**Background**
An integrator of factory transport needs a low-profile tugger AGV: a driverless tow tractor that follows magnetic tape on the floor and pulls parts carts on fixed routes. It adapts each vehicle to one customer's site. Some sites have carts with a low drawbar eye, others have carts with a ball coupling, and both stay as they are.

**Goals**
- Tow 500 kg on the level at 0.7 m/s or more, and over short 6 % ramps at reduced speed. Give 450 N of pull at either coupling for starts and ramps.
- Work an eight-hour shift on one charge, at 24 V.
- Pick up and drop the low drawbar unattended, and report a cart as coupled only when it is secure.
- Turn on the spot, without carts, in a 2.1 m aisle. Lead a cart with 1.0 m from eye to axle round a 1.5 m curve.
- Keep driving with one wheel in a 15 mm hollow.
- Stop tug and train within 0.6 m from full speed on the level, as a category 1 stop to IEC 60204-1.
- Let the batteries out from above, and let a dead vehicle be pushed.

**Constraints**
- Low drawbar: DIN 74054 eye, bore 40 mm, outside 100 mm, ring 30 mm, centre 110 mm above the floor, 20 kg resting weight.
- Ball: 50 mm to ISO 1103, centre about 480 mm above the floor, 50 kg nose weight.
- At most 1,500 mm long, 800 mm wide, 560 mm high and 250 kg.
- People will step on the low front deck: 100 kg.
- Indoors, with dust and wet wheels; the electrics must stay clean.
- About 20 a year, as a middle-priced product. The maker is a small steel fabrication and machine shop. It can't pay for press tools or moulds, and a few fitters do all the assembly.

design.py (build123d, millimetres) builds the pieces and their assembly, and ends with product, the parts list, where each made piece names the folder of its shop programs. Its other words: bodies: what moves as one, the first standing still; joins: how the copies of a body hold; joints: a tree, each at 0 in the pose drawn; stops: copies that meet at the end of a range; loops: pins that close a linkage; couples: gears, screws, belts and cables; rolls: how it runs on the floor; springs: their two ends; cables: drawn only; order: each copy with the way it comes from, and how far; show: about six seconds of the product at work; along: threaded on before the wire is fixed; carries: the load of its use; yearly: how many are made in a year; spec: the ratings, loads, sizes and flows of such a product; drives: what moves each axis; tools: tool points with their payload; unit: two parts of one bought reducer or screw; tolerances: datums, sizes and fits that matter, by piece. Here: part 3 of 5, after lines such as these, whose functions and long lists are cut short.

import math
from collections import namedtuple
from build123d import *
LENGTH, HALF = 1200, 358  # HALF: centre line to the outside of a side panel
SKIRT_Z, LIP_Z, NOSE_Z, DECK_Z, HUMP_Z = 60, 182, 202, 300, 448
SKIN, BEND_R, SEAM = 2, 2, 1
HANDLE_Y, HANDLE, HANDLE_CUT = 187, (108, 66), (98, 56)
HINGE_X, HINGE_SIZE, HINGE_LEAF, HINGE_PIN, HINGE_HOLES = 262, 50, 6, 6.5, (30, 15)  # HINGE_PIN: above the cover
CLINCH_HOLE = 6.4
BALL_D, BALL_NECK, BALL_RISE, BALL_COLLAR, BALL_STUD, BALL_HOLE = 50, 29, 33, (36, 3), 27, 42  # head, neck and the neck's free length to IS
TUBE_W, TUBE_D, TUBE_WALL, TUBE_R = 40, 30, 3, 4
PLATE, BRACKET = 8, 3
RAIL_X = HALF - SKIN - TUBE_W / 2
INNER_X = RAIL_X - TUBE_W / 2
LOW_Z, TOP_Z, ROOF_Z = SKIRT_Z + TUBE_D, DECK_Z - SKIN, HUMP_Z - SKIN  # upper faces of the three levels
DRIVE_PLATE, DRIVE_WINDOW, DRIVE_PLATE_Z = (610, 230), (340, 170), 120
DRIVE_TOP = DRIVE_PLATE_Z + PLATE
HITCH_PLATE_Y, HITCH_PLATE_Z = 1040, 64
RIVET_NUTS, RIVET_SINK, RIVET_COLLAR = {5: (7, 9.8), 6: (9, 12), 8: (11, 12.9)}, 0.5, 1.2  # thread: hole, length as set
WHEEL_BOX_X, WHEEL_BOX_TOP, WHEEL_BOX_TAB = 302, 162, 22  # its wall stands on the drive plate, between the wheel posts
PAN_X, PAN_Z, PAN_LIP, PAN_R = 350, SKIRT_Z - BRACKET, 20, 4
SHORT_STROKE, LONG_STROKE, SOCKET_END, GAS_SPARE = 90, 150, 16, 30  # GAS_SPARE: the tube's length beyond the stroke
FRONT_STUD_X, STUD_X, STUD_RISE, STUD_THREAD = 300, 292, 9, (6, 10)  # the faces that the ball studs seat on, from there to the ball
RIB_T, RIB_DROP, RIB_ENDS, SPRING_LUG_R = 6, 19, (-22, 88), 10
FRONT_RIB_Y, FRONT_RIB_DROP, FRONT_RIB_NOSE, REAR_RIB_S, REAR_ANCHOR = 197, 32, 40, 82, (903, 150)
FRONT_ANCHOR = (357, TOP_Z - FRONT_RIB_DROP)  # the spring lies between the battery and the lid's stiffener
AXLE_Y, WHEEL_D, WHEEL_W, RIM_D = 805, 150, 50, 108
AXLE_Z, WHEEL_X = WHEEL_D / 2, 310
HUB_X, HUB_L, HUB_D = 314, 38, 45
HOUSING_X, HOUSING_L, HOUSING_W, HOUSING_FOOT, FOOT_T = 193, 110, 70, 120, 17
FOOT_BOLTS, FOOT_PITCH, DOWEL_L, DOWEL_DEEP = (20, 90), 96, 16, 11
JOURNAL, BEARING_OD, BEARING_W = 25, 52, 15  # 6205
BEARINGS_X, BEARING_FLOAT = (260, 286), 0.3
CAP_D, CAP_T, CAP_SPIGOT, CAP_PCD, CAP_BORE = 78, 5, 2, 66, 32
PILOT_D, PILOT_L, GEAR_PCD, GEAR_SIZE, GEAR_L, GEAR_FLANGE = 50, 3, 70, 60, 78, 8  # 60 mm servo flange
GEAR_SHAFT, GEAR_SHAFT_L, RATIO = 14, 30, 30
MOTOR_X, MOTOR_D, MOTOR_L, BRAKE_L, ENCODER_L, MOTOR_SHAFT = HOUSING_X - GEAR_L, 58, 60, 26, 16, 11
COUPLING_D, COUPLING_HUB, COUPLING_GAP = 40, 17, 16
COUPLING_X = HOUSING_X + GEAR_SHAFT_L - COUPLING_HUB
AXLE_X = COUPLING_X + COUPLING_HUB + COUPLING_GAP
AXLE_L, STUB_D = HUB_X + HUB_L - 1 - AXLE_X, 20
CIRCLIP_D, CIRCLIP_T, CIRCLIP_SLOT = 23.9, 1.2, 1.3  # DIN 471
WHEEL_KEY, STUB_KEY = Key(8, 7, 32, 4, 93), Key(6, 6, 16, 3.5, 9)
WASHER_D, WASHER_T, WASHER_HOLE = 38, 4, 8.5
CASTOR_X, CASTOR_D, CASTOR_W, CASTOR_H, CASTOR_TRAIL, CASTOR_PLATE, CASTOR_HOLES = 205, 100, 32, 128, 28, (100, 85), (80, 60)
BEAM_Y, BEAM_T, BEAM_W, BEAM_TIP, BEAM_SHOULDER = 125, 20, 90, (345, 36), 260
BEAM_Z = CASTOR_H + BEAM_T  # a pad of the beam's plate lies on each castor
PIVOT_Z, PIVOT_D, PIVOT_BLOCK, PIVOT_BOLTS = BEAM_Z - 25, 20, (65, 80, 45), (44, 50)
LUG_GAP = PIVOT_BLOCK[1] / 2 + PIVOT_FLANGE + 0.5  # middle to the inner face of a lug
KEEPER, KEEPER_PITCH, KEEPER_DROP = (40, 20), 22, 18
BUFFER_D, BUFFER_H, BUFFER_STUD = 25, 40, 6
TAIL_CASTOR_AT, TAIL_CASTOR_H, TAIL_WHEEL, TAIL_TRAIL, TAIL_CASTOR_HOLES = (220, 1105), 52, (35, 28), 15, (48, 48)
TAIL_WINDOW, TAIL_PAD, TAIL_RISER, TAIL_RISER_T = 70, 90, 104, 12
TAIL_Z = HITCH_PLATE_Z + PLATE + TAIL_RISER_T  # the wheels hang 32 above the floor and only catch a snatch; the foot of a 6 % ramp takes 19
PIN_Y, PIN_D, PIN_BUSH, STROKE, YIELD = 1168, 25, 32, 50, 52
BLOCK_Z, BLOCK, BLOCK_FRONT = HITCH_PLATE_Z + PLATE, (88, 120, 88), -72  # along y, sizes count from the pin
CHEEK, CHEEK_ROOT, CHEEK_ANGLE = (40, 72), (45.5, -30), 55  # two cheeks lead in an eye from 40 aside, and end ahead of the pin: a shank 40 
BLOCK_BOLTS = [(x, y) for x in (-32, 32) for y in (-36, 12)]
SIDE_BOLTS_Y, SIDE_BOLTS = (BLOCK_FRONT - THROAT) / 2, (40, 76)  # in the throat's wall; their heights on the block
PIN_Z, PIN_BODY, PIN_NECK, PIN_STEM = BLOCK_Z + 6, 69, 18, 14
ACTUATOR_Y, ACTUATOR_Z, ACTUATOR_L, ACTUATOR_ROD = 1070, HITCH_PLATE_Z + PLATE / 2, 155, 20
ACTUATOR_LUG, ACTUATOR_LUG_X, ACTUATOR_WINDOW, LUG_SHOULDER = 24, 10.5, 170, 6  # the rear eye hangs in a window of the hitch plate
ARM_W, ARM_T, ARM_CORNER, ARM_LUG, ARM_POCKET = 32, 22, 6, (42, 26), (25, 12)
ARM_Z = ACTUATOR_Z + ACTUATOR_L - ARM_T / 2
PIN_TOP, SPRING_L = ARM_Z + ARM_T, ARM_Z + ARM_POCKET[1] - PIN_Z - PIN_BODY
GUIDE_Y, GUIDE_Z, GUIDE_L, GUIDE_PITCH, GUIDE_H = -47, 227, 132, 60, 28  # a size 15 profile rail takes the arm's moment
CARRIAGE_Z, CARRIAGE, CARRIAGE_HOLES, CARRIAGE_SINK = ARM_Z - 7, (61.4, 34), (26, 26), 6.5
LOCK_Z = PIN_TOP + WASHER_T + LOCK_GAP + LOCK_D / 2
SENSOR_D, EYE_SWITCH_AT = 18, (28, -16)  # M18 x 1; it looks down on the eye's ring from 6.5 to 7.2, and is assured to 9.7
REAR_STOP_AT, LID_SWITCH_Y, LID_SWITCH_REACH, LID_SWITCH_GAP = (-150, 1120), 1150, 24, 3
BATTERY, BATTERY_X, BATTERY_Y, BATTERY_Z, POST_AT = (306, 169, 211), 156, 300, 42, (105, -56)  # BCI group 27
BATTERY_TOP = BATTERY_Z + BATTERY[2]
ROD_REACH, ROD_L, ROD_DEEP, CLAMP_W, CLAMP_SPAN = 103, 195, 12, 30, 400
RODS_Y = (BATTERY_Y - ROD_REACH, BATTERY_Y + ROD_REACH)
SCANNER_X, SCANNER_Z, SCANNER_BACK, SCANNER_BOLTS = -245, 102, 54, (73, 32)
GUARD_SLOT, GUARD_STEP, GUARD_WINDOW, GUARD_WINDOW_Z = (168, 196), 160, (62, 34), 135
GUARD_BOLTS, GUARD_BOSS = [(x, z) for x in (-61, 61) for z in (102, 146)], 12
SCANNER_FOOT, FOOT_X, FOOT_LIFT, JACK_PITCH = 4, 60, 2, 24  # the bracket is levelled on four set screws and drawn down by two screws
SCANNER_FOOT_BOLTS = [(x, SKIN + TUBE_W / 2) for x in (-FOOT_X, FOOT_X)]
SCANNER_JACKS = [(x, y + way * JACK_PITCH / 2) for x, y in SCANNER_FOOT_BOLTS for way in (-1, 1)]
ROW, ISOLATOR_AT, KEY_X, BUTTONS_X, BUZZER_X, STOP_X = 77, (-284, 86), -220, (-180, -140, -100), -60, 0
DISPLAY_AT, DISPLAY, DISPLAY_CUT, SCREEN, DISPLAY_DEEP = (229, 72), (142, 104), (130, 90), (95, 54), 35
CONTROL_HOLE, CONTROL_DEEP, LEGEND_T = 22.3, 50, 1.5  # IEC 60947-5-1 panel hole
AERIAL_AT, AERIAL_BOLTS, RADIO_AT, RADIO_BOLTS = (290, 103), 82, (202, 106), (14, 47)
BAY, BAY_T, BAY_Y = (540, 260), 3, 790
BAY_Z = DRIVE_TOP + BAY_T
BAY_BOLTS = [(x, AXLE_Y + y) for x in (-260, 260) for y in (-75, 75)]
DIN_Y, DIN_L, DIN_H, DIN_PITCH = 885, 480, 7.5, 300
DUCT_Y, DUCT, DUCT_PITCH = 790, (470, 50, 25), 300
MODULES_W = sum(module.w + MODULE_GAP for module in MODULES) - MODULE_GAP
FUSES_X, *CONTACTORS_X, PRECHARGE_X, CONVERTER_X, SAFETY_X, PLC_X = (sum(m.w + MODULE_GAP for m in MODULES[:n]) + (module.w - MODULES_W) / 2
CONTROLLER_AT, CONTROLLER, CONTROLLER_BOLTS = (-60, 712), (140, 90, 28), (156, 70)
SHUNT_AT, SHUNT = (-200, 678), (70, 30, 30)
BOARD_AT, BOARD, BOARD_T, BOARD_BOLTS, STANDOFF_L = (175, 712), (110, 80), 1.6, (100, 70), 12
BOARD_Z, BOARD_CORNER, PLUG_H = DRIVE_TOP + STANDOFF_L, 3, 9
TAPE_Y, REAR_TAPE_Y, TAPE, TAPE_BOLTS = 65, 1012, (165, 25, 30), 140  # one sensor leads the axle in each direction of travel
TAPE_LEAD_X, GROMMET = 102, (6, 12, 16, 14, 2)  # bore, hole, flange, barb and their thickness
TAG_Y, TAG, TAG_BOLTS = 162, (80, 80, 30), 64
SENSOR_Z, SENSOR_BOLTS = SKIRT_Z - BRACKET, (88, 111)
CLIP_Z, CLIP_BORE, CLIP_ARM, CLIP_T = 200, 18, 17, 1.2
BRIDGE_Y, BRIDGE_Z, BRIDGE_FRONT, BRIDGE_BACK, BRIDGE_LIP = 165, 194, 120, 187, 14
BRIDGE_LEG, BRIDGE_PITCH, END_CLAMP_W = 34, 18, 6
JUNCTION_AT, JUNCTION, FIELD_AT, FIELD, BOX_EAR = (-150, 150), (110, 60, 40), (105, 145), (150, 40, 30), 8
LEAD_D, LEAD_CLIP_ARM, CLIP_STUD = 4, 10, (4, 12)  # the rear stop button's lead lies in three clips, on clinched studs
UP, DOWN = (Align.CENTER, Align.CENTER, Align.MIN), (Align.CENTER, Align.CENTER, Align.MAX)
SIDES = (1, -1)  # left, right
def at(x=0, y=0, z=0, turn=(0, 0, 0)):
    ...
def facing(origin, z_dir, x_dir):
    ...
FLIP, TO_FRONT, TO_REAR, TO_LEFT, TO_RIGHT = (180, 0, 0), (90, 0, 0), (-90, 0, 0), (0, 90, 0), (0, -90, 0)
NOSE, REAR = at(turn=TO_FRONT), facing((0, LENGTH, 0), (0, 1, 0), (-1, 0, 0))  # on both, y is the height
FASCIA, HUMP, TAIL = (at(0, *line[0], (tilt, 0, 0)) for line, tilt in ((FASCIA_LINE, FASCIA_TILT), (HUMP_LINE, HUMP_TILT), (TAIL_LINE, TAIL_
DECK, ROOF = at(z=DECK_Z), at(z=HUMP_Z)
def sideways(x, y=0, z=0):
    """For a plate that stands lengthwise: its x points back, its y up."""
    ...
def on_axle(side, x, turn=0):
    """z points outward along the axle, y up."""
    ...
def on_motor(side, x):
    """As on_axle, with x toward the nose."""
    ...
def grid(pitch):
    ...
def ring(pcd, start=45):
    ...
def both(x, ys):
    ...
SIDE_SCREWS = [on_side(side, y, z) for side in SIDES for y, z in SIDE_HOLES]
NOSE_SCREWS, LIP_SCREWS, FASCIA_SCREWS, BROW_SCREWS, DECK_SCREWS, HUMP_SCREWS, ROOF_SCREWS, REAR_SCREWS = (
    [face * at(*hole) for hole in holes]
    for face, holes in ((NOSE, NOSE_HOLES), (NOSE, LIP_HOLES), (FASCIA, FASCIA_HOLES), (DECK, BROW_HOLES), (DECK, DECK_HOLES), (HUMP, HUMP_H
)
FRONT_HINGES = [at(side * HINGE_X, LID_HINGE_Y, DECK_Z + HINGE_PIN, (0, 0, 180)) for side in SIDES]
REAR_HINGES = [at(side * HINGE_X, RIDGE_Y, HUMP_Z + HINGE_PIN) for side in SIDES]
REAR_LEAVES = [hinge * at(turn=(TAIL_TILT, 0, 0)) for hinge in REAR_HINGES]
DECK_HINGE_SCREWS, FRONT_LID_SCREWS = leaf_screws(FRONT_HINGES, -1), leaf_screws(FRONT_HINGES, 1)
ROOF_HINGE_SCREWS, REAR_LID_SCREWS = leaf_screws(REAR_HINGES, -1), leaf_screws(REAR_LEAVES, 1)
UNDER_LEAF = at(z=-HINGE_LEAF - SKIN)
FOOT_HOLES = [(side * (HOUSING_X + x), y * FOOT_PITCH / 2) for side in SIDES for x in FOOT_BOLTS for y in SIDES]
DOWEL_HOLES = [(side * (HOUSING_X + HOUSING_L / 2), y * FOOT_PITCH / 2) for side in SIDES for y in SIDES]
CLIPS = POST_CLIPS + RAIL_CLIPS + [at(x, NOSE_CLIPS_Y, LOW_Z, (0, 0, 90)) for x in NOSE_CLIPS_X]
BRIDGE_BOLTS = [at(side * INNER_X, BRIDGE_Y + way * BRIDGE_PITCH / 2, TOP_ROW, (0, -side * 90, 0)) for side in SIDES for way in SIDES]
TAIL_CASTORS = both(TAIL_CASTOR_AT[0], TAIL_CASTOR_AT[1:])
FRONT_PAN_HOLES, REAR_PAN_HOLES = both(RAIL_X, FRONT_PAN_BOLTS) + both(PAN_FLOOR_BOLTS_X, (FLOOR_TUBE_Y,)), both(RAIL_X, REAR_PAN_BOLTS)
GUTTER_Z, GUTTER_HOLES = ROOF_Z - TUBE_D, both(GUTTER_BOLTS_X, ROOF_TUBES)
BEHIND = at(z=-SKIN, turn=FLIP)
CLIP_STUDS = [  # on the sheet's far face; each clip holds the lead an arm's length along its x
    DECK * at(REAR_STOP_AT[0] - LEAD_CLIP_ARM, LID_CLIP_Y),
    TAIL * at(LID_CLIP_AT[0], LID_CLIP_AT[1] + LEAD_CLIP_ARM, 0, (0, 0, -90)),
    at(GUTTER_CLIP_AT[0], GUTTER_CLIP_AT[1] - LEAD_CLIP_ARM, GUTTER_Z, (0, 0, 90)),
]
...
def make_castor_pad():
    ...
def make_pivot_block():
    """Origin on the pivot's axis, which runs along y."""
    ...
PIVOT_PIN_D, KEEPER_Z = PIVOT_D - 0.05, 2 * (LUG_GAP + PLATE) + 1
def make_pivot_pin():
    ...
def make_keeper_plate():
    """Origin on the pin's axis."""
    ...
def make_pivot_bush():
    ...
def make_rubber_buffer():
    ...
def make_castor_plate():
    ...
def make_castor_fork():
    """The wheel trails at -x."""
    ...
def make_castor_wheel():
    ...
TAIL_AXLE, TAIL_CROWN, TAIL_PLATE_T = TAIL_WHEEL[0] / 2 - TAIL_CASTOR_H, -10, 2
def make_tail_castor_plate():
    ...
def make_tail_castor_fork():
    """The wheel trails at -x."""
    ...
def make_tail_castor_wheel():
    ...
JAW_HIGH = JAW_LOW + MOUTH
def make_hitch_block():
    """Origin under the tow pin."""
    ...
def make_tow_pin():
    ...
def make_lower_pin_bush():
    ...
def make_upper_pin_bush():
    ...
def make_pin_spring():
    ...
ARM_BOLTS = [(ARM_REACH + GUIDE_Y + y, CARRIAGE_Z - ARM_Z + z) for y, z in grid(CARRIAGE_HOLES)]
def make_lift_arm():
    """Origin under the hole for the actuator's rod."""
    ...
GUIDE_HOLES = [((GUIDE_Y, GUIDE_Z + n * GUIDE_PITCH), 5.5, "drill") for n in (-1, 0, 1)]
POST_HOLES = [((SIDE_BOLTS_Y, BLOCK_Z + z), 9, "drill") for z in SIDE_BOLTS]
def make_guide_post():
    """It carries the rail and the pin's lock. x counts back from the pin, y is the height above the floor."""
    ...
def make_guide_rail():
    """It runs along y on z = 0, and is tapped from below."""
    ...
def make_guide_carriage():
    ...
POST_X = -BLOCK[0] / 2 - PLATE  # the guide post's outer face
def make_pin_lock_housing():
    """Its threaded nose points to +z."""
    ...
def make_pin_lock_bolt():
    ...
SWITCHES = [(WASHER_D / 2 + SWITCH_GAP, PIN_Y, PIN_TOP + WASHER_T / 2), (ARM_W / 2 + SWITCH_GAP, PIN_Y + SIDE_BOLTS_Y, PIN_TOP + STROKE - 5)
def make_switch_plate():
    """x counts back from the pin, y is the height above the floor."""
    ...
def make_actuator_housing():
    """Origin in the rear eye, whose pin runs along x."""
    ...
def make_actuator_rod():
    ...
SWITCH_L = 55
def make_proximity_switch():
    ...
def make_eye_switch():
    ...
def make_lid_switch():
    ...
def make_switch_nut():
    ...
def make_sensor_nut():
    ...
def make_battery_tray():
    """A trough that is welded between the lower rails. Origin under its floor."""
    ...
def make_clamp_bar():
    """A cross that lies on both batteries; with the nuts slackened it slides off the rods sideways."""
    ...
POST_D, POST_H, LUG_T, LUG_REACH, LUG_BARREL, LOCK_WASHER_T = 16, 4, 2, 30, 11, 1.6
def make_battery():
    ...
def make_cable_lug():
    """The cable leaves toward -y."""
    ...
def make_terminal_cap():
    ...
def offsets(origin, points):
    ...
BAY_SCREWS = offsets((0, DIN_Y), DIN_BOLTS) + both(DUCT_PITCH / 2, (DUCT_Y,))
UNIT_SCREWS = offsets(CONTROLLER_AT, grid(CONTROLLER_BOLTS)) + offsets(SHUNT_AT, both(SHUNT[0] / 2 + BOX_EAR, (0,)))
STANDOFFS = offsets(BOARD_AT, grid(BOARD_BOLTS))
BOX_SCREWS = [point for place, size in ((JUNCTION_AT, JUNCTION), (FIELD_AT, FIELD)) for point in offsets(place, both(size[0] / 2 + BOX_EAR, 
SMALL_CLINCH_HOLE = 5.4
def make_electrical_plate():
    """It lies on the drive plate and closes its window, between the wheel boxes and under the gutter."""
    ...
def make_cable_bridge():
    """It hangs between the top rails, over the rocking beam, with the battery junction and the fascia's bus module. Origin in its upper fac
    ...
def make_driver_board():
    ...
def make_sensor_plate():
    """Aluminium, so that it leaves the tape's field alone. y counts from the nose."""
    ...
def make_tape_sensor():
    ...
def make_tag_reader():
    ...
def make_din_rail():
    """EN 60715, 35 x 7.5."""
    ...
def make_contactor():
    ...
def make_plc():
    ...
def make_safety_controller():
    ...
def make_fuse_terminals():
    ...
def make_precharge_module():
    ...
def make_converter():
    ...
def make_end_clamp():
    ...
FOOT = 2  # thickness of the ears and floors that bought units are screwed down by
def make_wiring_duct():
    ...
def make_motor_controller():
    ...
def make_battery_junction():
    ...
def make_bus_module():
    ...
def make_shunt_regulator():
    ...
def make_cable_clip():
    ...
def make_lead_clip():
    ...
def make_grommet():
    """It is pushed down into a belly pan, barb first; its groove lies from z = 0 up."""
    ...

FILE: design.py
# ================================================================ scanner and controls, as sold
SCANNER_R, SCANNER_BODY, SCANNER_H, SCANNER_AXIS = 51, 58, 116, -1


def scanner_plan():
    with BuildSketch() as plan:
        with Locations((0, SCANNER_AXIS)):
            Circle(SCANNER_R)
            Rectangle(2 * SCANNER_R, SCANNER_BACK - SCANNER_AXIS, align=(Align.CENTER, Align.MIN))
        with Locations((0, -42)):
            Rectangle(2 * SCANNER_R, 20, align=(Align.CENTER, Align.MAX), mode=Mode.SUBTRACT)
    return plan.sketch


def make_scanner_body():
    with BuildPart() as body:
        extrude(scanner_plan(), amount=SCANNER_BODY)
        with Locations(*[at(side * SCANNER_BOLTS[0] / 2, SCANNER_BACK, SCANNER_BOLTS[1], TO_REAR) for side in SIDES]):
            Hole(5 / 2, 9)
    return body.part


def make_scanner_display():
    with BuildPart() as display:
        with BuildSketch(Plane.XZ.offset(42)):
            with Locations((-2, GUARD_WINDOW_Z - SCANNER_Z)):
                RectangleRounded(50, 36, 2)
        extrude(amount=7)
    return display.part


def make_scanner_window():
    with BuildPart() as window:
        with Locations((0, SCANNER_AXIS, SCANNER_BODY)):
            Cone(41, 47, SCANNER_H - SCANNER_BODY, align=UP)
        fillet(window.edges().sort_by(Axis.Z)[-1], 3)
        with BuildSketch(Plane.XY.offset(SCANNER_BODY)):
            add(scanner_plan())
        extrude(amount=8)
    return window.part


def control_barrel():
    """The M22 barrel of a panel control, with the key for the panel's notch."""
    with BuildPart() as barrel:
        Cylinder(22 / 2, 16, align=DOWN)
        Box(3, 12.6, SKIN - 0.2, align=(Align.CENTER, Align.MIN, Align.MAX))
    return barrel.part


BEZEL_D, BEZEL_H, CAP_FACE = 29.5, 11, 23


def make_control_head():
    with BuildPart() as head:
        Cylinder(BEZEL_D / 2, BEZEL_H, align=UP)
        chamfer(head.edges().sort_by(Axis.Z)[-1], 1.5)
        add(control_barrel())
        with Locations((0, 0, 5)):
            Cylinder(CAP_FACE / 2, BEZEL_H, align=UP, mode=Mode.SUBTRACT)
    return head.part


def make_control_nut():
    with BuildPart() as nut:
        with BuildSketch():
            Circle(14.5)
            with PolarLocations(14.5, 8):
                Circle(1.2, mode=Mode.SUBTRACT)
            Circle(22 / 2, mode=Mode.SUBTRACT)
        extrude(amount=-5)
    return nut.part


def contact_block(width, length):
    """It clips on the end of the barrel."""
    with BuildPart() as block:
        with BuildSketch(Plane.XY.offset(-12)):
            RectangleRounded(width, length, 2)
        extrude(amount=12 - CONTROL_DEEP)
        Cylinder(22 / 2, 16, align=DOWN, mode=Mode.SUBTRACT)
        with Locations(*[(x, y, -CONTROL_DEEP) for x, y in grid((width - 12, length - 12))]):
            Hole(3, 2)  # terminal screws
    return block.part


def make_control_contacts():
    return contact_block(30, 40)


def make_button_lens():
    with BuildPart() as lens:
        with Locations((0, 0, 5)):
            Cylinder(CAP_FACE / 2 - 0.1, 8, align=UP)
        fillet(lens.edges().sort_by(Axis.Z)[-1], 1.2)
    return lens.part


def make_key_lock():
    with BuildPart() as lock:
        with Locations((0, 0, 5)):
            Cylinder(CAP_FACE / 2 - 0.1, 8, align=UP)
            Cylinder(7, 10, align=UP)
    return lock.part


def make_key():
    with BuildPart() as key:
        with BuildSketch(Plane.XZ):
            with Locations((0, 15)):
                Rectangle(8, 6, align=(Align.CENTER, Align.MIN))
            with Locations((0, 30)):
                RectangleRounded(22, 22, 6)
            with Locations((0, 35)):
                Circle(2.2, mode=Mode.SUBTRACT)
        extrude(amount=2.5, both=True)
        with Locations((11.2, 0, 35)):  # its ring
            Torus(9.5, 0.8)
    return key.part


def make_stop_mushroom():
    with BuildPart() as mushroom:
        with Locations((0, 0, 20)):
            Cylinder(20, 16, align=UP)
        fillet(mushroom.edges().sort_by(Axis.Z)[-1], 8)
        with Locations((0, 0, 5)):
            Cylinder(CAP_FACE / 2 - 0.1, 16, align=UP)
    return mushroom.part


LEGEND_AT, LEGEND = 24, (26, 15)


def make_legend_holder():
    with BuildPart() as holder:
        with BuildSketch():
            with Locations((0, -15)):
                RectangleRounded(30, 48, 1.5, align=(Align.CENTER, Align.MIN))
            add(control_hole(), mode=Mode.SUBTRACT)
        extrude(amount=LEGEND_T)
    return holder.part


def make_legend_plate():
    with BuildPart() as plate:
        with Locations((0, LEGEND_AT, LEGEND_T)):
            Box(*LEGEND, 1, align=UP)
    return plate.part


def make_buzzer():
    with BuildPart() as buzzer:
        Cylinder(BEZEL_D / 2, 14, align=UP)
        fillet(buzzer.edges().sort_by(Axis.Z)[-1], 3)
        add(control_barrel())
        Cylinder(21 / 2, CONTROL_DEEP, align=DOWN)
        with Locations((0, 0, 14)):
            with PolarLocations(5, 6):
                Hole(1.1, 3)  # the sound's way out
    return buzzer.part


def make_isolator_plate():
    with BuildPart() as plate:
        with BuildSketch():
            RectangleRounded(66, 63, 4)
        extrude(amount=8)
        Cylinder(28.5, 24, align=UP)
        with Locations((0, 0, 8)):
            Cylinder(26, 16, align=UP, mode=Mode.SUBTRACT)
        with Locations(at(17, -22, 15, (90, 38, 0))):
            Hole(3.5, 5)  # for a padlock
        add(control_barrel())
    return plate.part


def make_isolator_knob():
    with BuildPart() as knob:
        with Locations((0, 0, 8)):
            Cylinder(25.8, 17, align=UP)
        with BuildSketch(Plane.XY.offset(25)):
            Polygon((-25, 1.5), (-25, -1.5), (-12, -6), (24, -6), (24, 6), (-12, 6), align=None)  # its point shows the setting
        extrude(amount=13, taper=5)
        with Locations((0, 0, 38)):
            Hole(3, 4)  # the knob's screw
    return knob.part


def make_isolator_contacts():
    return contact_block(54, 54)


def make_beacon_base():
    with BuildPart() as base:
        Cylinder(35, 5, align=UP)
        add(control_barrel())
    return base.part


def make_beacon_lens():
    with BuildPart() as lens:
        with Locations((0, 0, 5)):
            Cone(34.5, 31, 24, align=UP)
        fillet(lens.edges().sort_by(Axis.Z)[-1], 8)
        with Locations(*[(0, 0, z) for z in (9, 13, 17)]):  # ribs that spread the light
            add(turned((64, -1.5), (69.5, 0), (64, 1.5)))
        with Locations((0, 0, 29)):
            with PolarLocations(17, 3, 90):
                Hole(2, 4)  # screws of the lens
    return lens.part


def make_pendant_socket():
    """GX16: the flange lies behind the panel, at z = 0."""
    return turned((12.4, 14), (15.2, 14), (16, 13.6), (16, 0), (19, 0), (19, -2.5), (16, -2.5), (16, -8.5), (12, -8.5), (12, -7.5), (13.2, -7.5), (13.2, 2.5), (12.4, 2.5))


def make_pendant_insert():
    with BuildPart() as insert:
        with Locations((0, 0, -7.5)):
            Cylinder(13.2 / 2, 10, align=UP)
        with PolarLocations(3.8, 4, 45):
            Cylinder(0.75, 20)
    return insert.part


def make_pendant_nut():
    return hex_nut(16, 18, 2)


def make_hole_plug():
    return turned((0, 2), (8, 1.6), (11, 0), (7.9, 0), (7.9, -SKIN), (8.8, -SKIN), (7.2, -7), (5.8, -7), (5.8, 0), (0, 0))


def make_display_case():
    with BuildPart() as case:
        with BuildSketch():
            RectangleRounded(*DISPLAY, 4)
        extrude(amount=5)
        chamfer(case.edges().group_by(Axis.Z)[-1], 1.5)
        with BuildSketch():
            RectangleRounded(DISPLAY_CUT[0] - 1, DISPLAY_CUT[1] - 1, 2)
        extrude(amount=-DISPLAY_DEEP)
        with Locations((0, 0, 5)):
            Box(*SCREEN, 1.5, align=DOWN, mode=Mode.SUBTRACT)
    return case.part


def make_display_screen():
    with BuildPart() as screen:
        with Locations((0, 0, 3.5)):
            Box(*SCREEN, 1, align=UP)
    return screen.part


def make_display_clamp():
    with BuildPart() as clamp:
        with Locations((DISPLAY_CUT[0] / 2 - 0.5, 0, -SKIN)):
            Box(9, 30, 18, align=(Align.MIN, Align.CENTER, Align.MAX))
    return clamp.part


AERIAL_H = 14


def make_aerial():
    with BuildPart() as aerial:
        with BuildSketch():
            RectangleRounded(27, 97, 5)
        extrude(amount=AERIAL_H)
        chamfer(aerial.edges().group_by(Axis.Z)[-1], 2)
        with Locations((0, -18, AERIAL_H), (0, 18, AERIAL_H)):
            Cone(6, 4, 10, align=UP)
            Cone(3.5, 2.2, 50, align=UP)
        with Locations(*[(0, side * AERIAL_BOLTS / 2) for side in SIDES]):
            Hole(4.5 / 2)
    return aerial.part


RADIO = (56, 84, 24)


def make_radio():
    with BuildPart() as radio:
        Box(*RADIO, align=DOWN)
        fillet(radio.edges().filter_by(Axis.Z), 4)
        with GridLocations(*RADIO_BOLTS, 2, 2):
            Hole(3 / 2, 8)
    return radio.part


# ================================================================ fittings, as sold
def make_lid_handle():
    """A flush pull that snaps into the lid."""
    width, length = (v - 0.4 for v in HANDLE_CUT)
    with BuildPart() as handle:
        with BuildSketch():
            RectangleRounded(*HANDLE, 4)
        extrude(amount=2.5)
        chamfer(handle.edges().group_by(Axis.Z)[-1], 1.2)
        with BuildSketch():
            RectangleRounded(width, length, 3)
        extrude(amount=-20)
        with BuildSketch(Plane.YZ):  # barbs
            for side in SIDES:
                Polygon((side * length / 2, -SKIN), (side * (length / 2 + 0.8), -SKIN), (side * length / 2, -10), align=None)
        extrude(amount=15, both=True)
        with BuildSketch(Plane.XY.offset(-18.5)):
            RectangleRounded(width - 3, length - 3, 2)
        extrude(amount=18.5, mode=Mode.SUBTRACT)
        with BuildSketch():  # the fingers hook under the front edge
            with Locations((0, 6)):
                RectangleRounded(width - 3, length - 15, 2)
        extrude(amount=2.5, mode=Mode.SUBTRACT)
    return handle.part


KNUCKLE = 20


def hinge_leaf(way, knuckles):
    """The pin runs along x; the leaf reaches toward way * y. knuckles: (x, length)."""
    with BuildPart() as leaf:
        with BuildSketch(Plane.XY.offset(-HINGE_PIN)):
            with Locations((0, way * (HINGE_SIZE / 2 + HINGE_PIN + 0.3) / 2)):
                RectangleRounded(HINGE_SIZE, HINGE_SIZE / 2 - HINGE_PIN - 0.3, 1.5)
            for x, length in knuckles:
                with Locations((x, way * HINGE_PIN)):
                    Rectangle(length, 2 * HINGE_PIN)
        extrude(amount=HINGE_LEAF)
        for x, length in knuckles:
            with Locations((x, 0)):
                Cylinder(HINGE_PIN, length, rotation=TO_LEFT)
        with Locations(*[(x, y, HINGE_LEAF - HINGE_PIN) for x, y in both(HINGE_HOLES[0] / 2, (way * HINGE_HOLES[1],))]):
            CounterSinkHole(5.3 / 2, 11.2 / 2, counter_sink_angle=90)
    return leaf.part


def make_hinge_fixed_leaf():
    outer = (HINGE_SIZE - KNUCKLE) / 2 - 0.2
    with BuildPart() as leaf:
        add(hinge_leaf(-1, [(side * (HINGE_SIZE - outer) / 2, outer) for side in SIDES]))
        Cylinder(3, HINGE_SIZE - 2, rotation=TO_LEFT)
    return leaf.part


def make_hinge_moving_leaf():
    with BuildPart() as leaf:
        add(hinge_leaf(1, [(0, KNUCKLE)]))
        Cylinder(3.05, HINGE_SIZE, rotation=TO_LEFT, mode=Mode.SUBTRACT)
    return leaf.part


STUD_BALL, GAS_TUBE, GAS_ROD, GAS_PISTON, GAS_GUIDE, GAS_SHOWN = 8, 15, 6, 12, 16, 3  # GAS_SHOWN: rod that stays outside


def gas_length(stroke):
    """From ball to ball, right out."""
    return 2 * (stroke + SOCKET_END) + GAS_SPARE + GAS_SHOWN


def gas_end(body):
    """A body about z, laid along x behind a ball socket at the origin, whose stud lies at -z."""
    with BuildPart() as end:
        with Locations((0, 0, 1.6)):
            Cylinder(6.5, STUD_BALL)
        with Locations(at(turn=TO_LEFT)):
            Cylinder(4, SOCKET_END, align=UP)
        with Locations(at(SOCKET_END, turn=TO_LEFT)):
            add(body)
        Sphere(STUD_BALL / 2 + 0.1, mode=Mode.SUBTRACT)
        Cylinder(3.3, STUD_BALL, align=DOWN, mode=Mode.SUBTRACT)
    return end.part


def gas_tube(stroke):
    end, guide = stroke + GAS_SPARE, stroke + GAS_SPARE - GAS_GUIDE
    return gas_end(turned((0, 0), (GAS_TUBE - 4, 0), (GAS_TUBE, 2), (GAS_TUBE, end), (GAS_ROD + 0.2, end), (GAS_ROD + 0.2, guide), (GAS_PISTON + 0.2, guide), (GAS_PISTON + 0.2, 4), (0, 4)))


def gas_rod(stroke):
    piston = stroke + GAS_SHOWN + GAS_GUIDE
    return gas_end(turned((0, 0), (GAS_ROD, 0), (GAS_ROD, piston), (GAS_PISTON, piston), (GAS_PISTON, piston + 6), (0, piston + 6)))


def make_front_gas_spring_tube():
    return gas_tube(SHORT_STROKE)


def make_front_gas_spring_rod():
    return gas_rod(SHORT_STROKE)


def make_rear_gas_spring_tube():
    return gas_tube(LONG_STROKE)


def make_rear_gas_spring_rod():
    return gas_rod(LONG_STROKE)


def make_ball_stud():
    """Origin in the ball."""
    with BuildPart() as stud:
        Sphere(STUD_BALL / 2)
        Cylinder(2.2, STUD_RISE, align=DOWN)
        with Locations((0, 0, -STUD_RISE)):
            add(hexagon(8, 3))
            Cylinder(STUD_THREAD[0] / 2, STUD_THREAD[1], align=DOWN)
    return stud.part


def make_tow_ball():
    """Origin where its collar seats on the ball plate, under the roof's cover."""
    (collar, height), centre = BALL_COLLAR, BALL_RISE + SKIN
    with BuildPart() as ball:
        add(turned((0, -BALL_STUD), (13.6, -BALL_STUD), (16, 1.2 - BALL_STUD), (16, 0), (collar, 0), (collar, height), (BALL_NECK, height), (BALL_NECK, centre), (0, centre)))
        with Locations((0, 0, centre)):
            Sphere(BALL_D / 2)
        split(bisect_by=Plane.XY.offset(centre + math.sqrt(BALL_D**2 - 18**2) / 2), keep=Keep.BOTTOM)  # the standard's flat top
        with Locations(*[(x, y, height) for x, y in both(BALL_NECK / 2, (0,))]):
            Box(BALL_NECK - 27, BALL_NECK, 11, align=UP, mode=Mode.SUBTRACT)  # spanner flats
    return ball.part


# ================================================================ standard parts
def screw(d, length, head, key=0, top=0):
    """head: (diameter, z) corners from the shank up to the axis; key: the socket's width across flats."""
    with BuildPart() as body:
        add(turned((0, -length), (0.8 * d, -length), (d, 0.1 * d - length), *head))
        with BuildSketch(Plane.XY.offset(head[-1][1])):
            RegularPolygon(key / 2, 6, major_radius=False)
        extrude(amount=-0.4 * d, mode=Mode.SUBTRACT)
    return body.part


def cap_screw(d, length):
    head, key = {4: (7, 3), 5: (8.5, 4), 6: (10, 5), 8: (13, 6), 12: (18, 10)}[d]
    return screw(d, length, [(d, 0), (head, 0), (head, 0.9 * d), (head - 0.2 * d, d), (0, d)], key)


def button_screw(d, length):
    head, key = {3: (5.7, 2), 4: (7.6, 2.5), 5: (9.5, 3), 8: (14, 5)}[d]
    return screw(d, length, [(d, 0), (head, 0), (head, 0.08 * d), (0.88 * head, 0.25 * d), (0.68 * head, 0.44 * d), (0.42 * head, 0.55 * d), (0, 0.55 * d)], key)


def countersunk_screw(d, length):
    return screw(d, length, [(d, -0.62 * d), (2.24 * d, 0), (0, 0)], 0.6 * d)


def set_screw(d, length):
    return screw(d, length, [(d, 0), (0, 0)], 0.5 * d)


def hexagon(flats, height):
    with BuildPart() as body:
        with BuildSketch():
            RegularPolygon(flats / 2, 6, major_radius=False)
        extrude(amount=height)
    return body.part


def hex_bolt(d, length):
    with BuildPart() as bolt:
        add(hexagon(*{6: (10, 4), 8: (13, 5.3)}[d]))
        add(turned((0, -length), (d - 1.2, -length), (d, 0.6 - length), (d, 0), (0, 0)))
    return bolt.part


def hex_nut(d, flats, height):
    with BuildPart() as nut:
        add(hexagon(flats, height))
        Hole(d / 2)
    return nut.part


def sleeve(bore, outside, z0, z1):
    return turned((bore, z0), (outside, z0), (outside, z1), (bore, z1))


def nyloc_nut(d):
    flats, steel, height = {4: (7, 3.2, 5), 6: (10, 5.2, 7), 8: (13, 6.8, 9.2)}[d]
    with BuildPart() as nut:
        add(hex_nut(d, flats, steel))
        add(turned((d, steel), (0.94 * flats, steel), (0.8 * flats, height), (d, height)))
    return nut.part


def rivet_nut(d):
    """As set: the head flush in the tube's face, the neck folded to a collar behind its wall."""
    (hole, length), fold = RIVET_NUTS[d], -TUBE_WALL - RIVET_COLLAR
    return turned((d + 0.6, 0), (hole + 2 * RIVET_SINK, 0), (hole, -RIVET_SINK), (hole, -TUBE_WALL), (1.35 * hole, -TUBE_WALL), (1.35 * hole, fold), (hole - 0.1, fold),
                  (hole - 0.1, -length), (d, -length), (d, fold), (d + 0.6, fold))


def make_clinch_nut():
    return turned((5, -0.9), (CLINCH_HOLE, -0.9), (CLINCH_HOLE, 0), (8.7, 0), (8.7, 2), (5, 2))


def make_small_clinch_nut():
    return turned((4, -0.9), (SMALL_CLINCH_HOLE, -0.9), (SMALL_CLINCH_HOLE, 0), (7.9, 0), (7.9, 2), (4, 2))


def make_clip_stud():
    d, length = CLIP_STUD
    return turned((0, 0), (d, 0), (d, length - 0.5), (d - 1, length), (0, length))


def make_dowel():
    return turned((0, 0), (4.8, 0), (6, 0.6), (6, DOWEL_L - 0.6), (4.8, DOWEL_L), (0, DOWEL_L))


def make_clamp_rod():
    return turned((0, -ROD_L), (6.8, -ROD_L), (8, 0.6 - ROD_L), (8, 0), (0, 0))


# ================================================================ where the pieces sit
def on_axles(x, own=Location()):
    return [on_axle(side, x) * own for side in SIDES]

def round_axles(x, points, turn=(0, 0, 0)):
    return [on_axle(side, x) * at(*point, 0, turn) for side in SIDES for point in points]


def on_fascia(x, s=ROW, z=0):
    return FASCIA * at(x, s, z)


MOTORS = [on_motor(side, MOTOR_X) for side in SIDES]
BEARINGS = [on_axle(side, x) for side in SIDES for x in BEARINGS_X]
AXLE_HUBS = on_axles(AXLE_X + COUPLING_HUB, at(turn=(0, 180, 0)))
SET_SCREW_L = 8
LUG_BACK = BEAM_Y + LUG_GAP + PLATE
ACTUATOR = at(0, ACTUATOR_Y, ACTUATOR_Z)
CLEVISES = ((ACTUATOR_LUG_X + PLATE, ACTUATOR_Z), (ARM_W / 2, ACTUATOR_Z + ACTUATOR_L))  # half the width, height
SWITCH_FACE = BLOCK[0] / 2 + BRACKET
CHEEKS = [at(side * CHEEK_ROOT[0], PIN_Y + CHEEK_ROOT[1], BLOCK_Z, (0, 0, -side * CHEEK_ANGLE)) * sideways(min(0, side * PLATE)) for side in SIDES]
GUIDE_X = POST_X + PLATE
PIN_LOCK = at(POST_X, PIN_Y, LOCK_Z, TO_LEFT)
EYE_SWITCH = at(EYE_SWITCH_AT[0], PIN_Y + EYE_SWITCH_AT[1], BLOCK_Z + JAW_HIGH + 0.5)
LID_SWITCH_X = INNER_X - LID_SWITCH_REACH
LID_SWITCH, LID_SWITCH_LUG = at(LID_SWITCH_X, LID_SWITCH_Y, TOP_Z - LID_SWITCH_GAP - SWITCH_L), at(LID_SWITCH_X, LID_SWITCH_Y, UNDER_TOP + PLATE, (0, 0, 90))
SENSOR_NUTS = [at(*tuple(EYE_SWITCH.position)[:2], BLOCK_Z + BLOCK[2]), PIN_LOCK * at(z=PLATE), LID_SWITCH_LUG * at(z=PLATE), LID_SWITCH_LUG * at(turn=FLIP)]
POSTS = [(side * BATTERY_X + end * POST_AT[0], BATTERY_Y + POST_AT[1]) for side in (-1, 1) for end in (-1, 1)]  # plus, minus, plus, minus
DIN_Z = BAY_Z + DIN_H
BOARD_PLACE = at(*BOARD_AT, BOARD_Z, (0, 0, 180))
REAR_STOP = DECK * at(*REAR_STOP_AT)
LABELLED = [*[on_fascia(x) for x in (KEY_X, *BUTTONS_X, STOP_X)], REAR_STOP]
KEY_AT, STOPS = on_fascia(KEY_X, z=LEGEND_T), [place * at(z=LEGEND_T) for place in LABELLED[-2:]]
BUTTONS = [on_fascia(x, z=LEGEND_T) for x in BUTTONS_X]
HINGE_SCREWS = DECK_HINGE_SCREWS + FRONT_LID_SCREWS + REAR_LID_SCREWS
CLINCH_NUTS = [screw * UNDER_LEAF * at(turn=FLIP) for screw in HINGE_SCREWS]
WHEEL_BOXES = [facing((side * WHEEL_BOX_X, AXLE_Y, DRIVE_TOP), (-side, 0, 0), (0, -side, 0)) for side in SIDES]
END_CLAMPS_X = [side * (MODULES_W + END_CLAMP_W) / 2 for side in SIDES]
LID_RIBS = [sideways(FRONT_STUD_X, FRONT_RIB_Y, TOP_Z - FRONT_RIB_DROP), *[TAIL * sideways(x, REAR_RIB_S, -SKIN - RIB_DROP) for x in (STUD_X, -STUD_X - RIB_T)]]
Spring = namedtuple("Spring", "tube rod")  # the places of its two balls, on the lid and on the frame


def gas_spring(rib, anchor, x=STUD_X):
    side = math.copysign(1, rib.position.X)
    on_lid, on_frame = (Vector(side * (x - STUD_RISE), y, z) for y, z in (tuple(rib.position)[1:], anchor))
    return Spring(facing(on_lid, (-side, 0, 0), on_frame - on_lid), facing(on_frame, (-side, 0, 0), on_lid - on_frame))


FRONT_SPRING, REAR_SPRINGS = gas_spring(LID_RIBS[0], FRONT_ANCHOR, FRONT_STUD_X), [gas_spring(rib, REAR_ANCHOR) for rib in LID_RIBS[1:]]

if __name__ == "__main__":
    m4x6, m4x8, m4x10, m5x10, m3x6 = button_screw(4, 6), button_screw(4, 8), button_screw(4, 10), button_screw(5, 10), button_screw(3, 6)
    m5x12, m5x16, m5_rivet_nut = button_screw(5, 12), button_screw(5, 16), rivet_nut(5)
    m8x25, m4_nut, control_head, control_contacts, lens = cap_screw(8, 25), nyloc_nut(4), make_control_head(), make_control_contacts(), make_button_lens()
    assembly = Compound(children=[
        # frame
        *[place * make_front_post() for place in FRONT_POST.places],  # Front post
        *[place * make_wheel_post() for place in WHEEL_POSTS.places],  # Wheel post
        *[place * make_rear_post() for place in REAR_POST.places],  # Rear post
        *[place * make_hump_post() for place in HUMP_POST.places],  # Hump post
        *[place * make_front_rail() for place in FRONT_RAIL.places],  # Front rail
        *[place * make_rear_rail() for place in REAR_RAIL.places],  # Rear rail
        *[place * make_top_rail() for place in TOP_RAIL.places],  # Top rail
        *[place * make_roof_rail() for place in ROOF_RAIL.places],  # Roof rail
        *[place * make_fascia_strut() for place in FASCIA_STRUT.places],  # Fascia strut
        *[place * make_hump_strut() for place in HUMP_STRUT.places],  # Hump strut
        *[place * make_nose_tube() for place in NOSE_TUBE.places],  # Nose tube
        *[place * make_floor_tube() for place in FLOOR_TUBE.places],  # Floor tube
        *[place * make_axle_tube() for place in AXLE_TUBE.places],  # Axle tube
        *[place * make_brow_tube() for place in BROW_CROSS.places],  # Brow tube
        *[place * make_deck_tube() for place in DECK_TUBE.places],  # Deck tube
        *[place * make_roof_tube() for place in ROOF_TUBE.places],  # Roof tube
        *[place * make_ridge_tube() for place in RIDGE_TUBE.places],  # Ridge tube
        *[place * make_spine() for place in SPINE.places],  # Spine
        at(0, AXLE_Y, DRIVE_PLATE_Z) * make_drive_plate(),  # Drive plate-1
        at(0, PIN_Y, HITCH_PLATE_Z) * make_hitch_plate(),  # Hitch plate-1
        *[at(x, y, TAIL_Z - TAIL_RISER_T) * make_tail_castor_riser() for x, y in TAIL_CASTORS],  # Tail castor riser
        *[at(x, y, TAIL_Z) * make_tail_castor_pad() for x, y in TAIL_CASTORS],  # Tail castor pad
        *[place * make_wheel_box() for place in WHEEL_BOXES],  # Wheel box
        *[place * make_funnel_cheek() for place in CHEEKS],  # Funnel cheek
        at(0, BATTERY_Y, BATTERY_Z - BRACKET) * make_battery_tray(),  # Battery tray-1
        at(0, AXLE_Y, ROOF_Z - PLATE) * make_ball_plate(),  # Ball plate-1
        at(0, AXLE_Y, ROOF_Z - PLATE, FLIP) * hex_nut(16, 24, 14.8),  # Ball nut-1
        *[at(0, y, PIVOT_Z, TO_FRONT) * make_pivot_lug() for y in (BEAM_Y - LUG_GAP, LUG_BACK)],  # Pivot lug
        *[sideways(x, ACTUATOR_Y, ACTUATOR_Z) * make_actuator_lug() for x in (ACTUATOR_LUG_X, -ACTUATOR_LUG_X - PLATE)],  # Actuator lug
        sideways(FRONT_STUD_X, *FRONT_ANCHOR) * make_front_spring_lug(),  # Front spring lug-1
        *[sideways(x, *REAR_ANCHOR) * make_rear_spring_lug() for x in (STUD_X, -STUD_X - PLATE)],  # Rear spring lug
        LID_SWITCH_LUG * make_lid_switch_lug(),  # Lid switch lug-1
        *[spot * m5_rivet_nut for spot, thread in FRAME_NUTS if thread == 5],  # Rivet nut
        *[spot * rivet_nut(thread) for spot, thread in FRAME_NUTS if thread == BUFFER_STUD],  # Buffer rivet nut
        *[spot * rivet_nut(thread) for spot, thread in FRAME_NUTS if thread == 8],  # Rod rivet nut
        # drives: the left one first
        *[place * make_drive_housing() for place in on_axles(HOUSING_X)],  # Drive housing
        *[at(x, AXLE_Y + y, DRIVE_PLATE_Z - FOOT_T, FLIP) * m8x25 for x, y in FOOT_HOLES],  # Housing screw
        *[at(x, AXLE_Y + y, DRIVE_TOP - 1 - DOWEL_L) * make_dowel() for x, y in DOWEL_HOLES],  # Dowel
        *[place * make_axle() for place in on_axles(AXLE_X)],  # Axle
        *[place * make_bearing_inner_ring() for place in BEARINGS],  # Bearing inner ring
        *[place * make_bearing_outer_ring() for place in BEARINGS],  # Bearing outer ring
        *[place * make_circlip() for place in on_axles(BEARINGS_X[0] - CIRCLIP_T)],  # Circlip
        *[place * make_bearing_cap() for place in on_axles(HOUSING_X + HOUSING_L)],  # Bearing cap
        *[place * cap_screw(5, 16) for place in round_axles(HOUSING_X + HOUSING_L + CAP_T, ring(CAP_PCD))],  # Cap screw
        *[place * make_wheel_spacer() for place in on_axles(BEARINGS_X[1] + BEARING_W)],  # Wheel spacer
        *[place * make_wheel_key() for place in on_axles(AXLE_X, at(0, JOURNAL / 2 - WHEEL_KEY.depth, WHEEL_KEY.at, (-90, 0, 90)))],  # Wheel key
        *[place * make_stub_key() for place in on_axles(AXLE_X, at(0, STUB_D / 2 - STUB_KEY.depth, STUB_KEY.at, (-90, 0, 90)))],  # Stub key
        *[place * make_wheel_tread() for place in on_axles(WHEEL_X)],  # Wheel tread
        *[place * make_wheel_centre() for place in on_axles(WHEEL_X)],  # Wheel centre
        *[place * make_wheel_washer() for place in on_axles(HUB_X + HUB_L)],  # Wheel washer
        *[place * hex_bolt(8, 20) for place in on_axles(HUB_X + HUB_L + WASHER_T)],  # Wheel bolt
        *[place * make_axle_hub() for place in AXLE_HUBS],  # Axle hub
        *[place * make_coupling_spider() for place in on_axles(COUPLING_X + COUPLING_HUB)],  # Coupling spider
        *[place * make_gearbox_hub() for place in on_axles(COUPLING_X)],  # Gearbox hub
        *[place * at(0, STUB_D / 2 - STUB_KEY.depth + STUB_KEY.h + SET_SCREW_L, COUPLING_HUB / 2, TO_REAR) * set_screw(5, SET_SCREW_L) for place in AXLE_HUBS],  # Axle hub screw
        *[place * set_screw(5, SET_SCREW_L) for place in on_axles(COUPLING_X, at(0, GEAR_SHAFT / 2 + 2 + SET_SCREW_L, COUPLING_HUB / 2, TO_REAR))],  # Gearbox hub screw
        *[place * make_gearbox_case() for place in on_axles(HOUSING_X)],  # Gearbox case
        *[place * make_gearbox_output() for place in on_axles(HOUSING_X)],  # Gearbox output
        *[place * make_gearbox_input() for place in on_axles(HOUSING_X)],  # Gearbox input
        *[place * cap_screw(5, 20) for place in round_axles(HOUSING_X - GEAR_FLANGE, ring(GEAR_PCD), FLIP)],  # Gearbox screw
        *[place * make_motor_stator() for place in MOTORS],  # Motor stator
        *[place * make_motor_rotor() for place in on_axles(MOTOR_X)],  # Motor rotor
        *[place * make_motor_brake() for place in MOTORS],  # Motor brake
        *[place * make_brake_lever() for place in MOTORS],  # Brake lever
        *[place * make_brake_disc() for place in MOTORS],  # Brake disc
        *[place * make_motor_encoder() for place in MOTORS],  # Motor encoder
        *[place * make_encoder_disc() for place in MOTORS],  # Encoder disc
        *[place * cap_screw(4, 16) for place in round_axles(MOTOR_X - GEAR_FLANGE, ring(GEAR_PCD, 0), FLIP)],  # Motor screw
        # castor beam
        at(0, BEAM_Y, BEAM_Z) * make_castor_beam(),  # Castor beam-1
        at(0, BEAM_Y, PIVOT_Z) * make_pivot_block(),  # Pivot block-1
        *[at(0, BEAM_Y + side * PIVOT_BLOCK[1] / 2, PIVOT_Z, (-90 * side, 0, 0)) * make_pivot_bush() for side in SIDES],  # Pivot bush
        *[at(x, BEAM_Y + y, BEAM_Z + BEAM_T) * cap_screw(8, 35) for x, y in grid(PIVOT_BOLTS)],  # Pivot block screw
        at(0, LUG_BACK - KEEPER_Z, PIVOT_Z, TO_REAR) * make_pivot_pin(),  # Pivot pin-1
        at(0, LUG_BACK + BRACKET, PIVOT_Z, TO_FRONT) * make_keeper_plate(),  # Keeper plate-1
        *[at(side * KEEPER_PITCH / 2, LUG_BACK + BRACKET, PIVOT_Z - KEEPER_DROP, TO_REAR) * m5x10 for side in SIDES],  # Keeper screw
        *[at(side * RAIL_X, BEAM_Y, LOW_Z) * make_rubber_buffer() for side in SIDES],  # Rubber buffer
        *[at(side * CASTOR_X, BEAM_Y, CASTOR_H) * make_castor_pad() for side in SIDES],  # Castor pad
        *[at(side * CASTOR_X, BEAM_Y, CASTOR_H) * make_castor_plate() for side in SIDES],  # Castor plate
        *[at(side * CASTOR_X, BEAM_Y, CASTOR_H, (0, 0, -90)) * make_castor_fork() for side in SIDES],  # Castor fork
        *[at(side * CASTOR_X, BEAM_Y + CASTOR_TRAIL, CASTOR_D / 2, TO_LEFT) * make_castor_wheel() for side in SIDES],  # Castor wheel
        *[at(x, BEAM_Y + y, CASTOR_H - 3, FLIP) * cap_screw(8, 35) for (x, y), _, _ in BEAM_HOLES],  # Castor screw
        *[at(x, y, TAIL_Z) * make_tail_castor_plate() for x, y in TAIL_CASTORS],  # Tail castor plate
        *[at(x, y, TAIL_Z, (0, 0, -90)) * make_tail_castor_fork() for x, y in TAIL_CASTORS],  # Tail castor fork
        *[at(x, y + TAIL_TRAIL, TAIL_Z + TAIL_AXLE, TO_LEFT) * make_tail_castor_wheel() for x, y in TAIL_CASTORS],  # Tail castor wheel
        *[at(*hole, TAIL_Z - TAIL_PLATE_T, FLIP) * cap_screw(6, 10) for castor in TAIL_CASTORS for hole in offsets(castor, grid(TAIL_CASTOR_HOLES))],  # Tail castor screw
        # hitch
        at(0, PIN_Y, BLOCK_Z) * make_hitch_block(),  # Hitch block-1
        *[at(x, PIN_Y + y, HITCH_PLATE_Z, FLIP) * cap_screw(12, 25) for x, y in BLOCK_BOLTS],  # Hitch screw
        at(0, PIN_Y, BLOCK_Z) * make_lower_pin_bush(),  # Lower pin bush-1
        at(0, PIN_Y, BLOCK_Z + JAW_HIGH) * make_upper_pin_bush(),  # Upper pin bush-1
        at(0, PIN_Y, PIN_Z) * make_tow_pin(),  # Tow pin-1
        at(0, PIN_Y, PIN_Z + PIN_BODY) * make_pin_spring(),  # Pin spring-1
        at(0, PIN_Y, PIN_TOP) * make_wheel_washer(),  # Pin washer-1
        at(0, PIN_Y, PIN_TOP + WASHER_T) * button_screw(8, 16),  # Pin screw-1
        at(0, ACTUATOR_Y, ARM_Z) * make_lift_arm(),  # Lift arm-1
        ACTUATOR * make_actuator_housing(),  # Actuator housing-1
        ACTUATOR * make_actuator_rod(),  # Actuator rod-1
        *[at(x, ACTUATOR_Y, z, TO_LEFT) * cap_screw(6, 45) for x, z in CLEVISES],  # Clevis bolt
        *[at(-x, ACTUATOR_Y, z, TO_RIGHT) * nyloc_nut(6) for x, z in CLEVISES],  # Clevis nut
        sideways(POST_X, PIN_Y) * make_guide_post(),  # Guide post-1
        *[at(POST_X, PIN_Y + y, z, TO_RIGHT) * cap_screw(8, 20) for (y, z), _, _ in POST_HOLES],  # Guide post screw
        sideways(GUIDE_X, PIN_Y + GUIDE_Y, GUIDE_Z) * make_guide_rail(),  # Guide rail-1
        *[at(POST_X, PIN_Y + y, z, TO_RIGHT) * cap_screw(5, 16) for (y, z), _, _ in GUIDE_HOLES],  # Guide rail screw
        sideways(GUIDE_X, PIN_Y + GUIDE_Y, CARRIAGE_Z) * make_guide_carriage(),  # Guide carriage-1
        *[at(ARM_W / 2 - CARRIAGE_SINK, ACTUATOR_Y + y, ARM_Z + z, TO_LEFT) * cap_screw(4, 30) for y, z in ARM_BOLTS],  # Carriage screw
        PIN_LOCK * make_pin_lock_housing(),  # Pin lock housing-1
        PIN_LOCK * make_pin_lock_bolt(),  # Pin lock bolt-1
        EYE_SWITCH * make_eye_switch(),  # Eye switch-1
        LID_SWITCH * make_lid_switch(),  # Lid switch-1
        *[place * make_sensor_nut() for place in SENSOR_NUTS],  # Sensor nut
        sideways(BLOCK[0] / 2, PIN_Y) * make_switch_plate(),  # Switch plate-1
        *[at(SWITCH_FACE, PIN_Y + SIDE_BOLTS_Y, BLOCK_Z + z, TO_LEFT) * m5x10 for z in SIDE_BOLTS],  # Switch plate screw
        *[at(*face, TO_LEFT) * make_proximity_switch() for face in SWITCHES],  # Proximity switch
        *[at(x, y, z, turn) * make_switch_nut() for x, turn in ((SWITCH_FACE, TO_LEFT), (BLOCK[0] / 2, TO_RIGHT)) for _, y, z in SWITCHES],  # Switch nut
        # batteries
        *[at(side * BATTERY_X, BATTERY_Y, BATTERY_Z) * make_battery() for side in SIDES],  # Battery
        *[at(0, y, LOW_Z - ROD_DEEP + ROD_L) * make_clamp_rod() for y in RODS_Y],  # Clamp rod
        *[at(0, y, LOW_Z) * hex_nut(8, 13, 6.8) for y in RODS_Y],  # Rod lock nut
        at(0, BATTERY_Y, BATTERY_TOP) * make_clamp_bar(),  # Clamp bar-1
        *[at(0, y, BATTERY_TOP + PLATE) * nyloc_nut(8) for y in RODS_Y],  # Clamp nut
        *[at(*post_at, BATTERY_TOP + POST_H) * make_cable_lug() for post_at in POSTS],  # Cable lug
        *[at(*post_at, BATTERY_TOP + POST_H + LUG_T) * sleeve(6.1, 11.8, 0, LOCK_WASHER_T) for post_at in POSTS],  # Terminal lock washer
        *[at(*post_at, BATTERY_TOP + POST_H + LUG_T + LOCK_WASHER_T) * hex_bolt(6, 12) for post_at in POSTS],  # Terminal bolt
        *[at(*post_at, BATTERY_TOP) * make_terminal_cap() for post_at in POSTS],  # Terminal cap
        # electrical bay
        at(0, BAY_Y, DRIVE_TOP) * make_electrical_plate(),  # Electrical plate-1
        *[at(x, y, BAY_Z) * m5x10 for x, y in BAY_BOLTS],  # Plate screw
        at(0, DIN_Y, BAY_Z) * make_din_rail(),  # DIN rail-1
        *[at(x, y, BAY_Z + 1) * m4x6 for x, y in BAY_SCREWS[:2]],  # Rail screw
        *[at(x, DIN_Y, DIN_Z) * make_contactor() for x in CONTACTORS_X],  # Contactor
        at(PLC_X, DIN_Y, DIN_Z) * make_plc(),  # PLC-1
        at(SAFETY_X, DIN_Y, DIN_Z) * make_safety_controller(),  # Safety controller-1
        at(FUSES_X, DIN_Y, DIN_Z) * make_fuse_terminals(),  # Fuse terminals-1
        at(PRECHARGE_X, DIN_Y, DIN_Z) * make_precharge_module(),  # Precharge module-1
        at(CONVERTER_X, DIN_Y, DIN_Z) * make_converter(),  # Converter-1
        *[at(x, DIN_Y, DIN_Z) * make_end_clamp() for x in END_CLAMPS_X],  # End clamp
        at(0, DUCT_Y, BAY_Z) * make_wiring_duct(),  # Wiring duct-1
        at(*CONTROLLER_AT, BAY_Z) * make_motor_controller(),  # Motor controller-1
        at(*SHUNT_AT, BAY_Z) * make_shunt_regulator(),  # Shunt regulator-1
        *[at(x, y, BAY_Z + FOOT) * m4x6 for x, y in BAY_SCREWS[2:] + UNIT_SCREWS],  # Unit screw
        *[at(x, y, DRIVE_TOP) * sleeve(3, 4.2, 0, STANDOFF_L) for x, y in STANDOFFS],  # Standoff
        BOARD_PLACE * make_driver_board(),  # Driver board-1
        *[at(x, y, BOARD_Z + BOARD_T) * m3x6 for x, y in STANDOFFS],  # Board screw
        *[place * make_cable_clip() for place in CLIPS],  # Cable clip
        *[place * at(z=2 * CLIP_T) * m5x12 for place in CLIPS],  # Clip screw
        *[place * at(turn=FLIP) * make_clip_stud() for place in CLIP_STUDS],  # Clip stud
        *[place * BEHIND * make_lead_clip() for place in CLIP_STUDS],  # Lead clip
        *[place * BEHIND * at(z=2 * CLIP_T) * m4_nut for place in CLIP_STUDS],  # Clip nut
        at(z=GUTTER_Z) * make_gutter(),  # Gutter-1
        *[at(x, y, GUTTER_Z - SKIN, FLIP) * m5x12 for x, y in GUTTER_HOLES],  # Gutter screw
        at(z=PAN_Z) * make_front_belly_pan(),  # Front belly pan-1
        at(z=PAN_Z) * make_rear_belly_pan(),  # Rear belly pan-1
        *[at(x, y, PAN_Z, FLIP) * m5x16 for x, y in FRONT_PAN_HOLES + REAR_PAN_HOLES],  # Pan screw
        at(TAPE_LEAD_X, REAR_TAPE_Y, PAN_Z) * make_grommet(),  # Grommet-1
        at(z=BRIDGE_Z) * make_cable_bridge(),  # Cable bridge-1
        *[place * at(z=SKIN) * m5x12 for place in BRIDGE_BOLTS],  # Bridge screw
        at(*JUNCTION_AT, BRIDGE_Z) * make_battery_junction(),  # Battery junction-1
        at(*FIELD_AT, BRIDGE_Z) * make_bus_module(),  # Bus module-1
        *[at(x, y, BRIDGE_Z) * BEHIND * make_small_clinch_nut() for x, y in BOX_SCREWS],  # Bridge clinch nut
        *[at(x, y, BRIDGE_Z + FOOT) * m4x8 for x, y in BOX_SCREWS],  # Box screw
        # sensors
        at(z=SENSOR_Z) * make_sensor_plate(),  # Sensor plate-1
        *[at(0, y, SENSOR_Z, FLIP) * m5x16 for y in SENSOR_BOLTS],  # Sensor plate screw
        *[at(0, y, SENSOR_Z) * make_tape_sensor() for y in (TAPE_Y, REAR_TAPE_Y)],  # Tape sensor
        at(0, TAG_Y, SENSOR_Z) * make_tag_reader(),  # Tag reader-1
        *[at(x, y, SKIRT_Z) * m4x10 for x, y in both(TAG_BOLTS / 2, (TAG_Y,)) + both(TAPE_BOLTS / 2, (TAPE_Y, REAR_TAPE_Y))],  # Sensor screw
        at(SCANNER_X, 0, BRACKET_Z) * make_scanner_bracket(),  # Scanner bracket-1
        *[at(SCANNER_X + x, y, LOW_Z + SET_SCREW_L) * set_screw(5, SET_SCREW_L) for x, y in SCANNER_JACKS],  # Levelling screw
        *[at(SCANNER_X + x, y, BRACKET_Z + SCANNER_FOOT) * m5x16 for x, y in SCANNER_FOOT_BOLTS],  # Bracket screw
        at(SCANNER_X, 0, SCANNER_Z) * make_scanner_body(),  # Scanner body-1
        at(SCANNER_X, 0, SCANNER_Z) * make_scanner_window(),  # Scanner window-1
        at(SCANNER_X, 0, SCANNER_Z) * make_scanner_display(),  # Scanner display-1

        *[at(SCANNER_X + x, SCANNER_BACK + SCANNER_FOOT, SCANNER_Z + z, TO_REAR) * m5x12 for x, z in both(SCANNER_BOLTS[0] / 2, SCANNER_BOLTS[1:])],  # Scanner screw
        at(SCANNER_X) * make_scanner_guard(),  # Scanner guard-1
        *[at(SCANNER_X + x, 0, z, TO_REAR) * sleeve(4, 5, -8, 0) for x, z in GUARD_BOLTS],  # Guard insert
        *[at(SCANNER_X + x, SKIN, z, TO_REAR) * m4x8 for x, z in GUARD_BOLTS],  # Guard screw
        # covers
        *[sideways(x) * make_side_panel() for x in (HALF, SKIN - HALF)],  # Side panel
        NOSE * make_nose_panel(),  # Nose panel-1
        FASCIA * make_fascia(),  # Fascia-1
        DECK * make_front_lid(),  # Front lid-1
        DECK * make_deck(),  # Deck-1
        HUMP * make_hump_front(),  # Hump front-1
        ROOF * make_hump_top(),  # Hump top-1
        TAIL * make_rear_lid(),  # Rear lid-1
        REAR * make_rear_panel(),  # Rear panel-1
        *[place * m5x12 for place in SIDE_SCREWS],  # Side screw
        *[place * m5x12 for place in NOSE_SCREWS + LIP_SCREWS],  # Nose screw
        *[place * m5x12 for place in FASCIA_SCREWS],  # Fascia screw
        *[place * m5x12 for place in BROW_SCREWS + DECK_SCREWS + ROOF_SCREWS],  # Top screw
        *[place * m5x12 for place in HUMP_SCREWS],  # Hump screw
        *[place * m5x12 for place in REAR_SCREWS],  # Rear screw
        *[place * make_hinge_fixed_leaf() for place in FRONT_HINGES + REAR_HINGES],  # Hinge fixed leaf
        *[place * make_hinge_moving_leaf() for place in FRONT_HINGES + REAR_LEAVES],  # Hinge moving leaf
        *[place * countersunk_screw(5, 12) for place in HINGE_SCREWS],  # Hinge screw
        *[place * countersunk_screw(5, 20) for place in ROOF_HINGE_SCREWS],  # Ridge screw
        LID_RIBS[0] * make_front_lid_rib(),  # Front lid rib-1
        *[place * make_lid_rib() for place in LID_RIBS[1:]],  # Lid rib
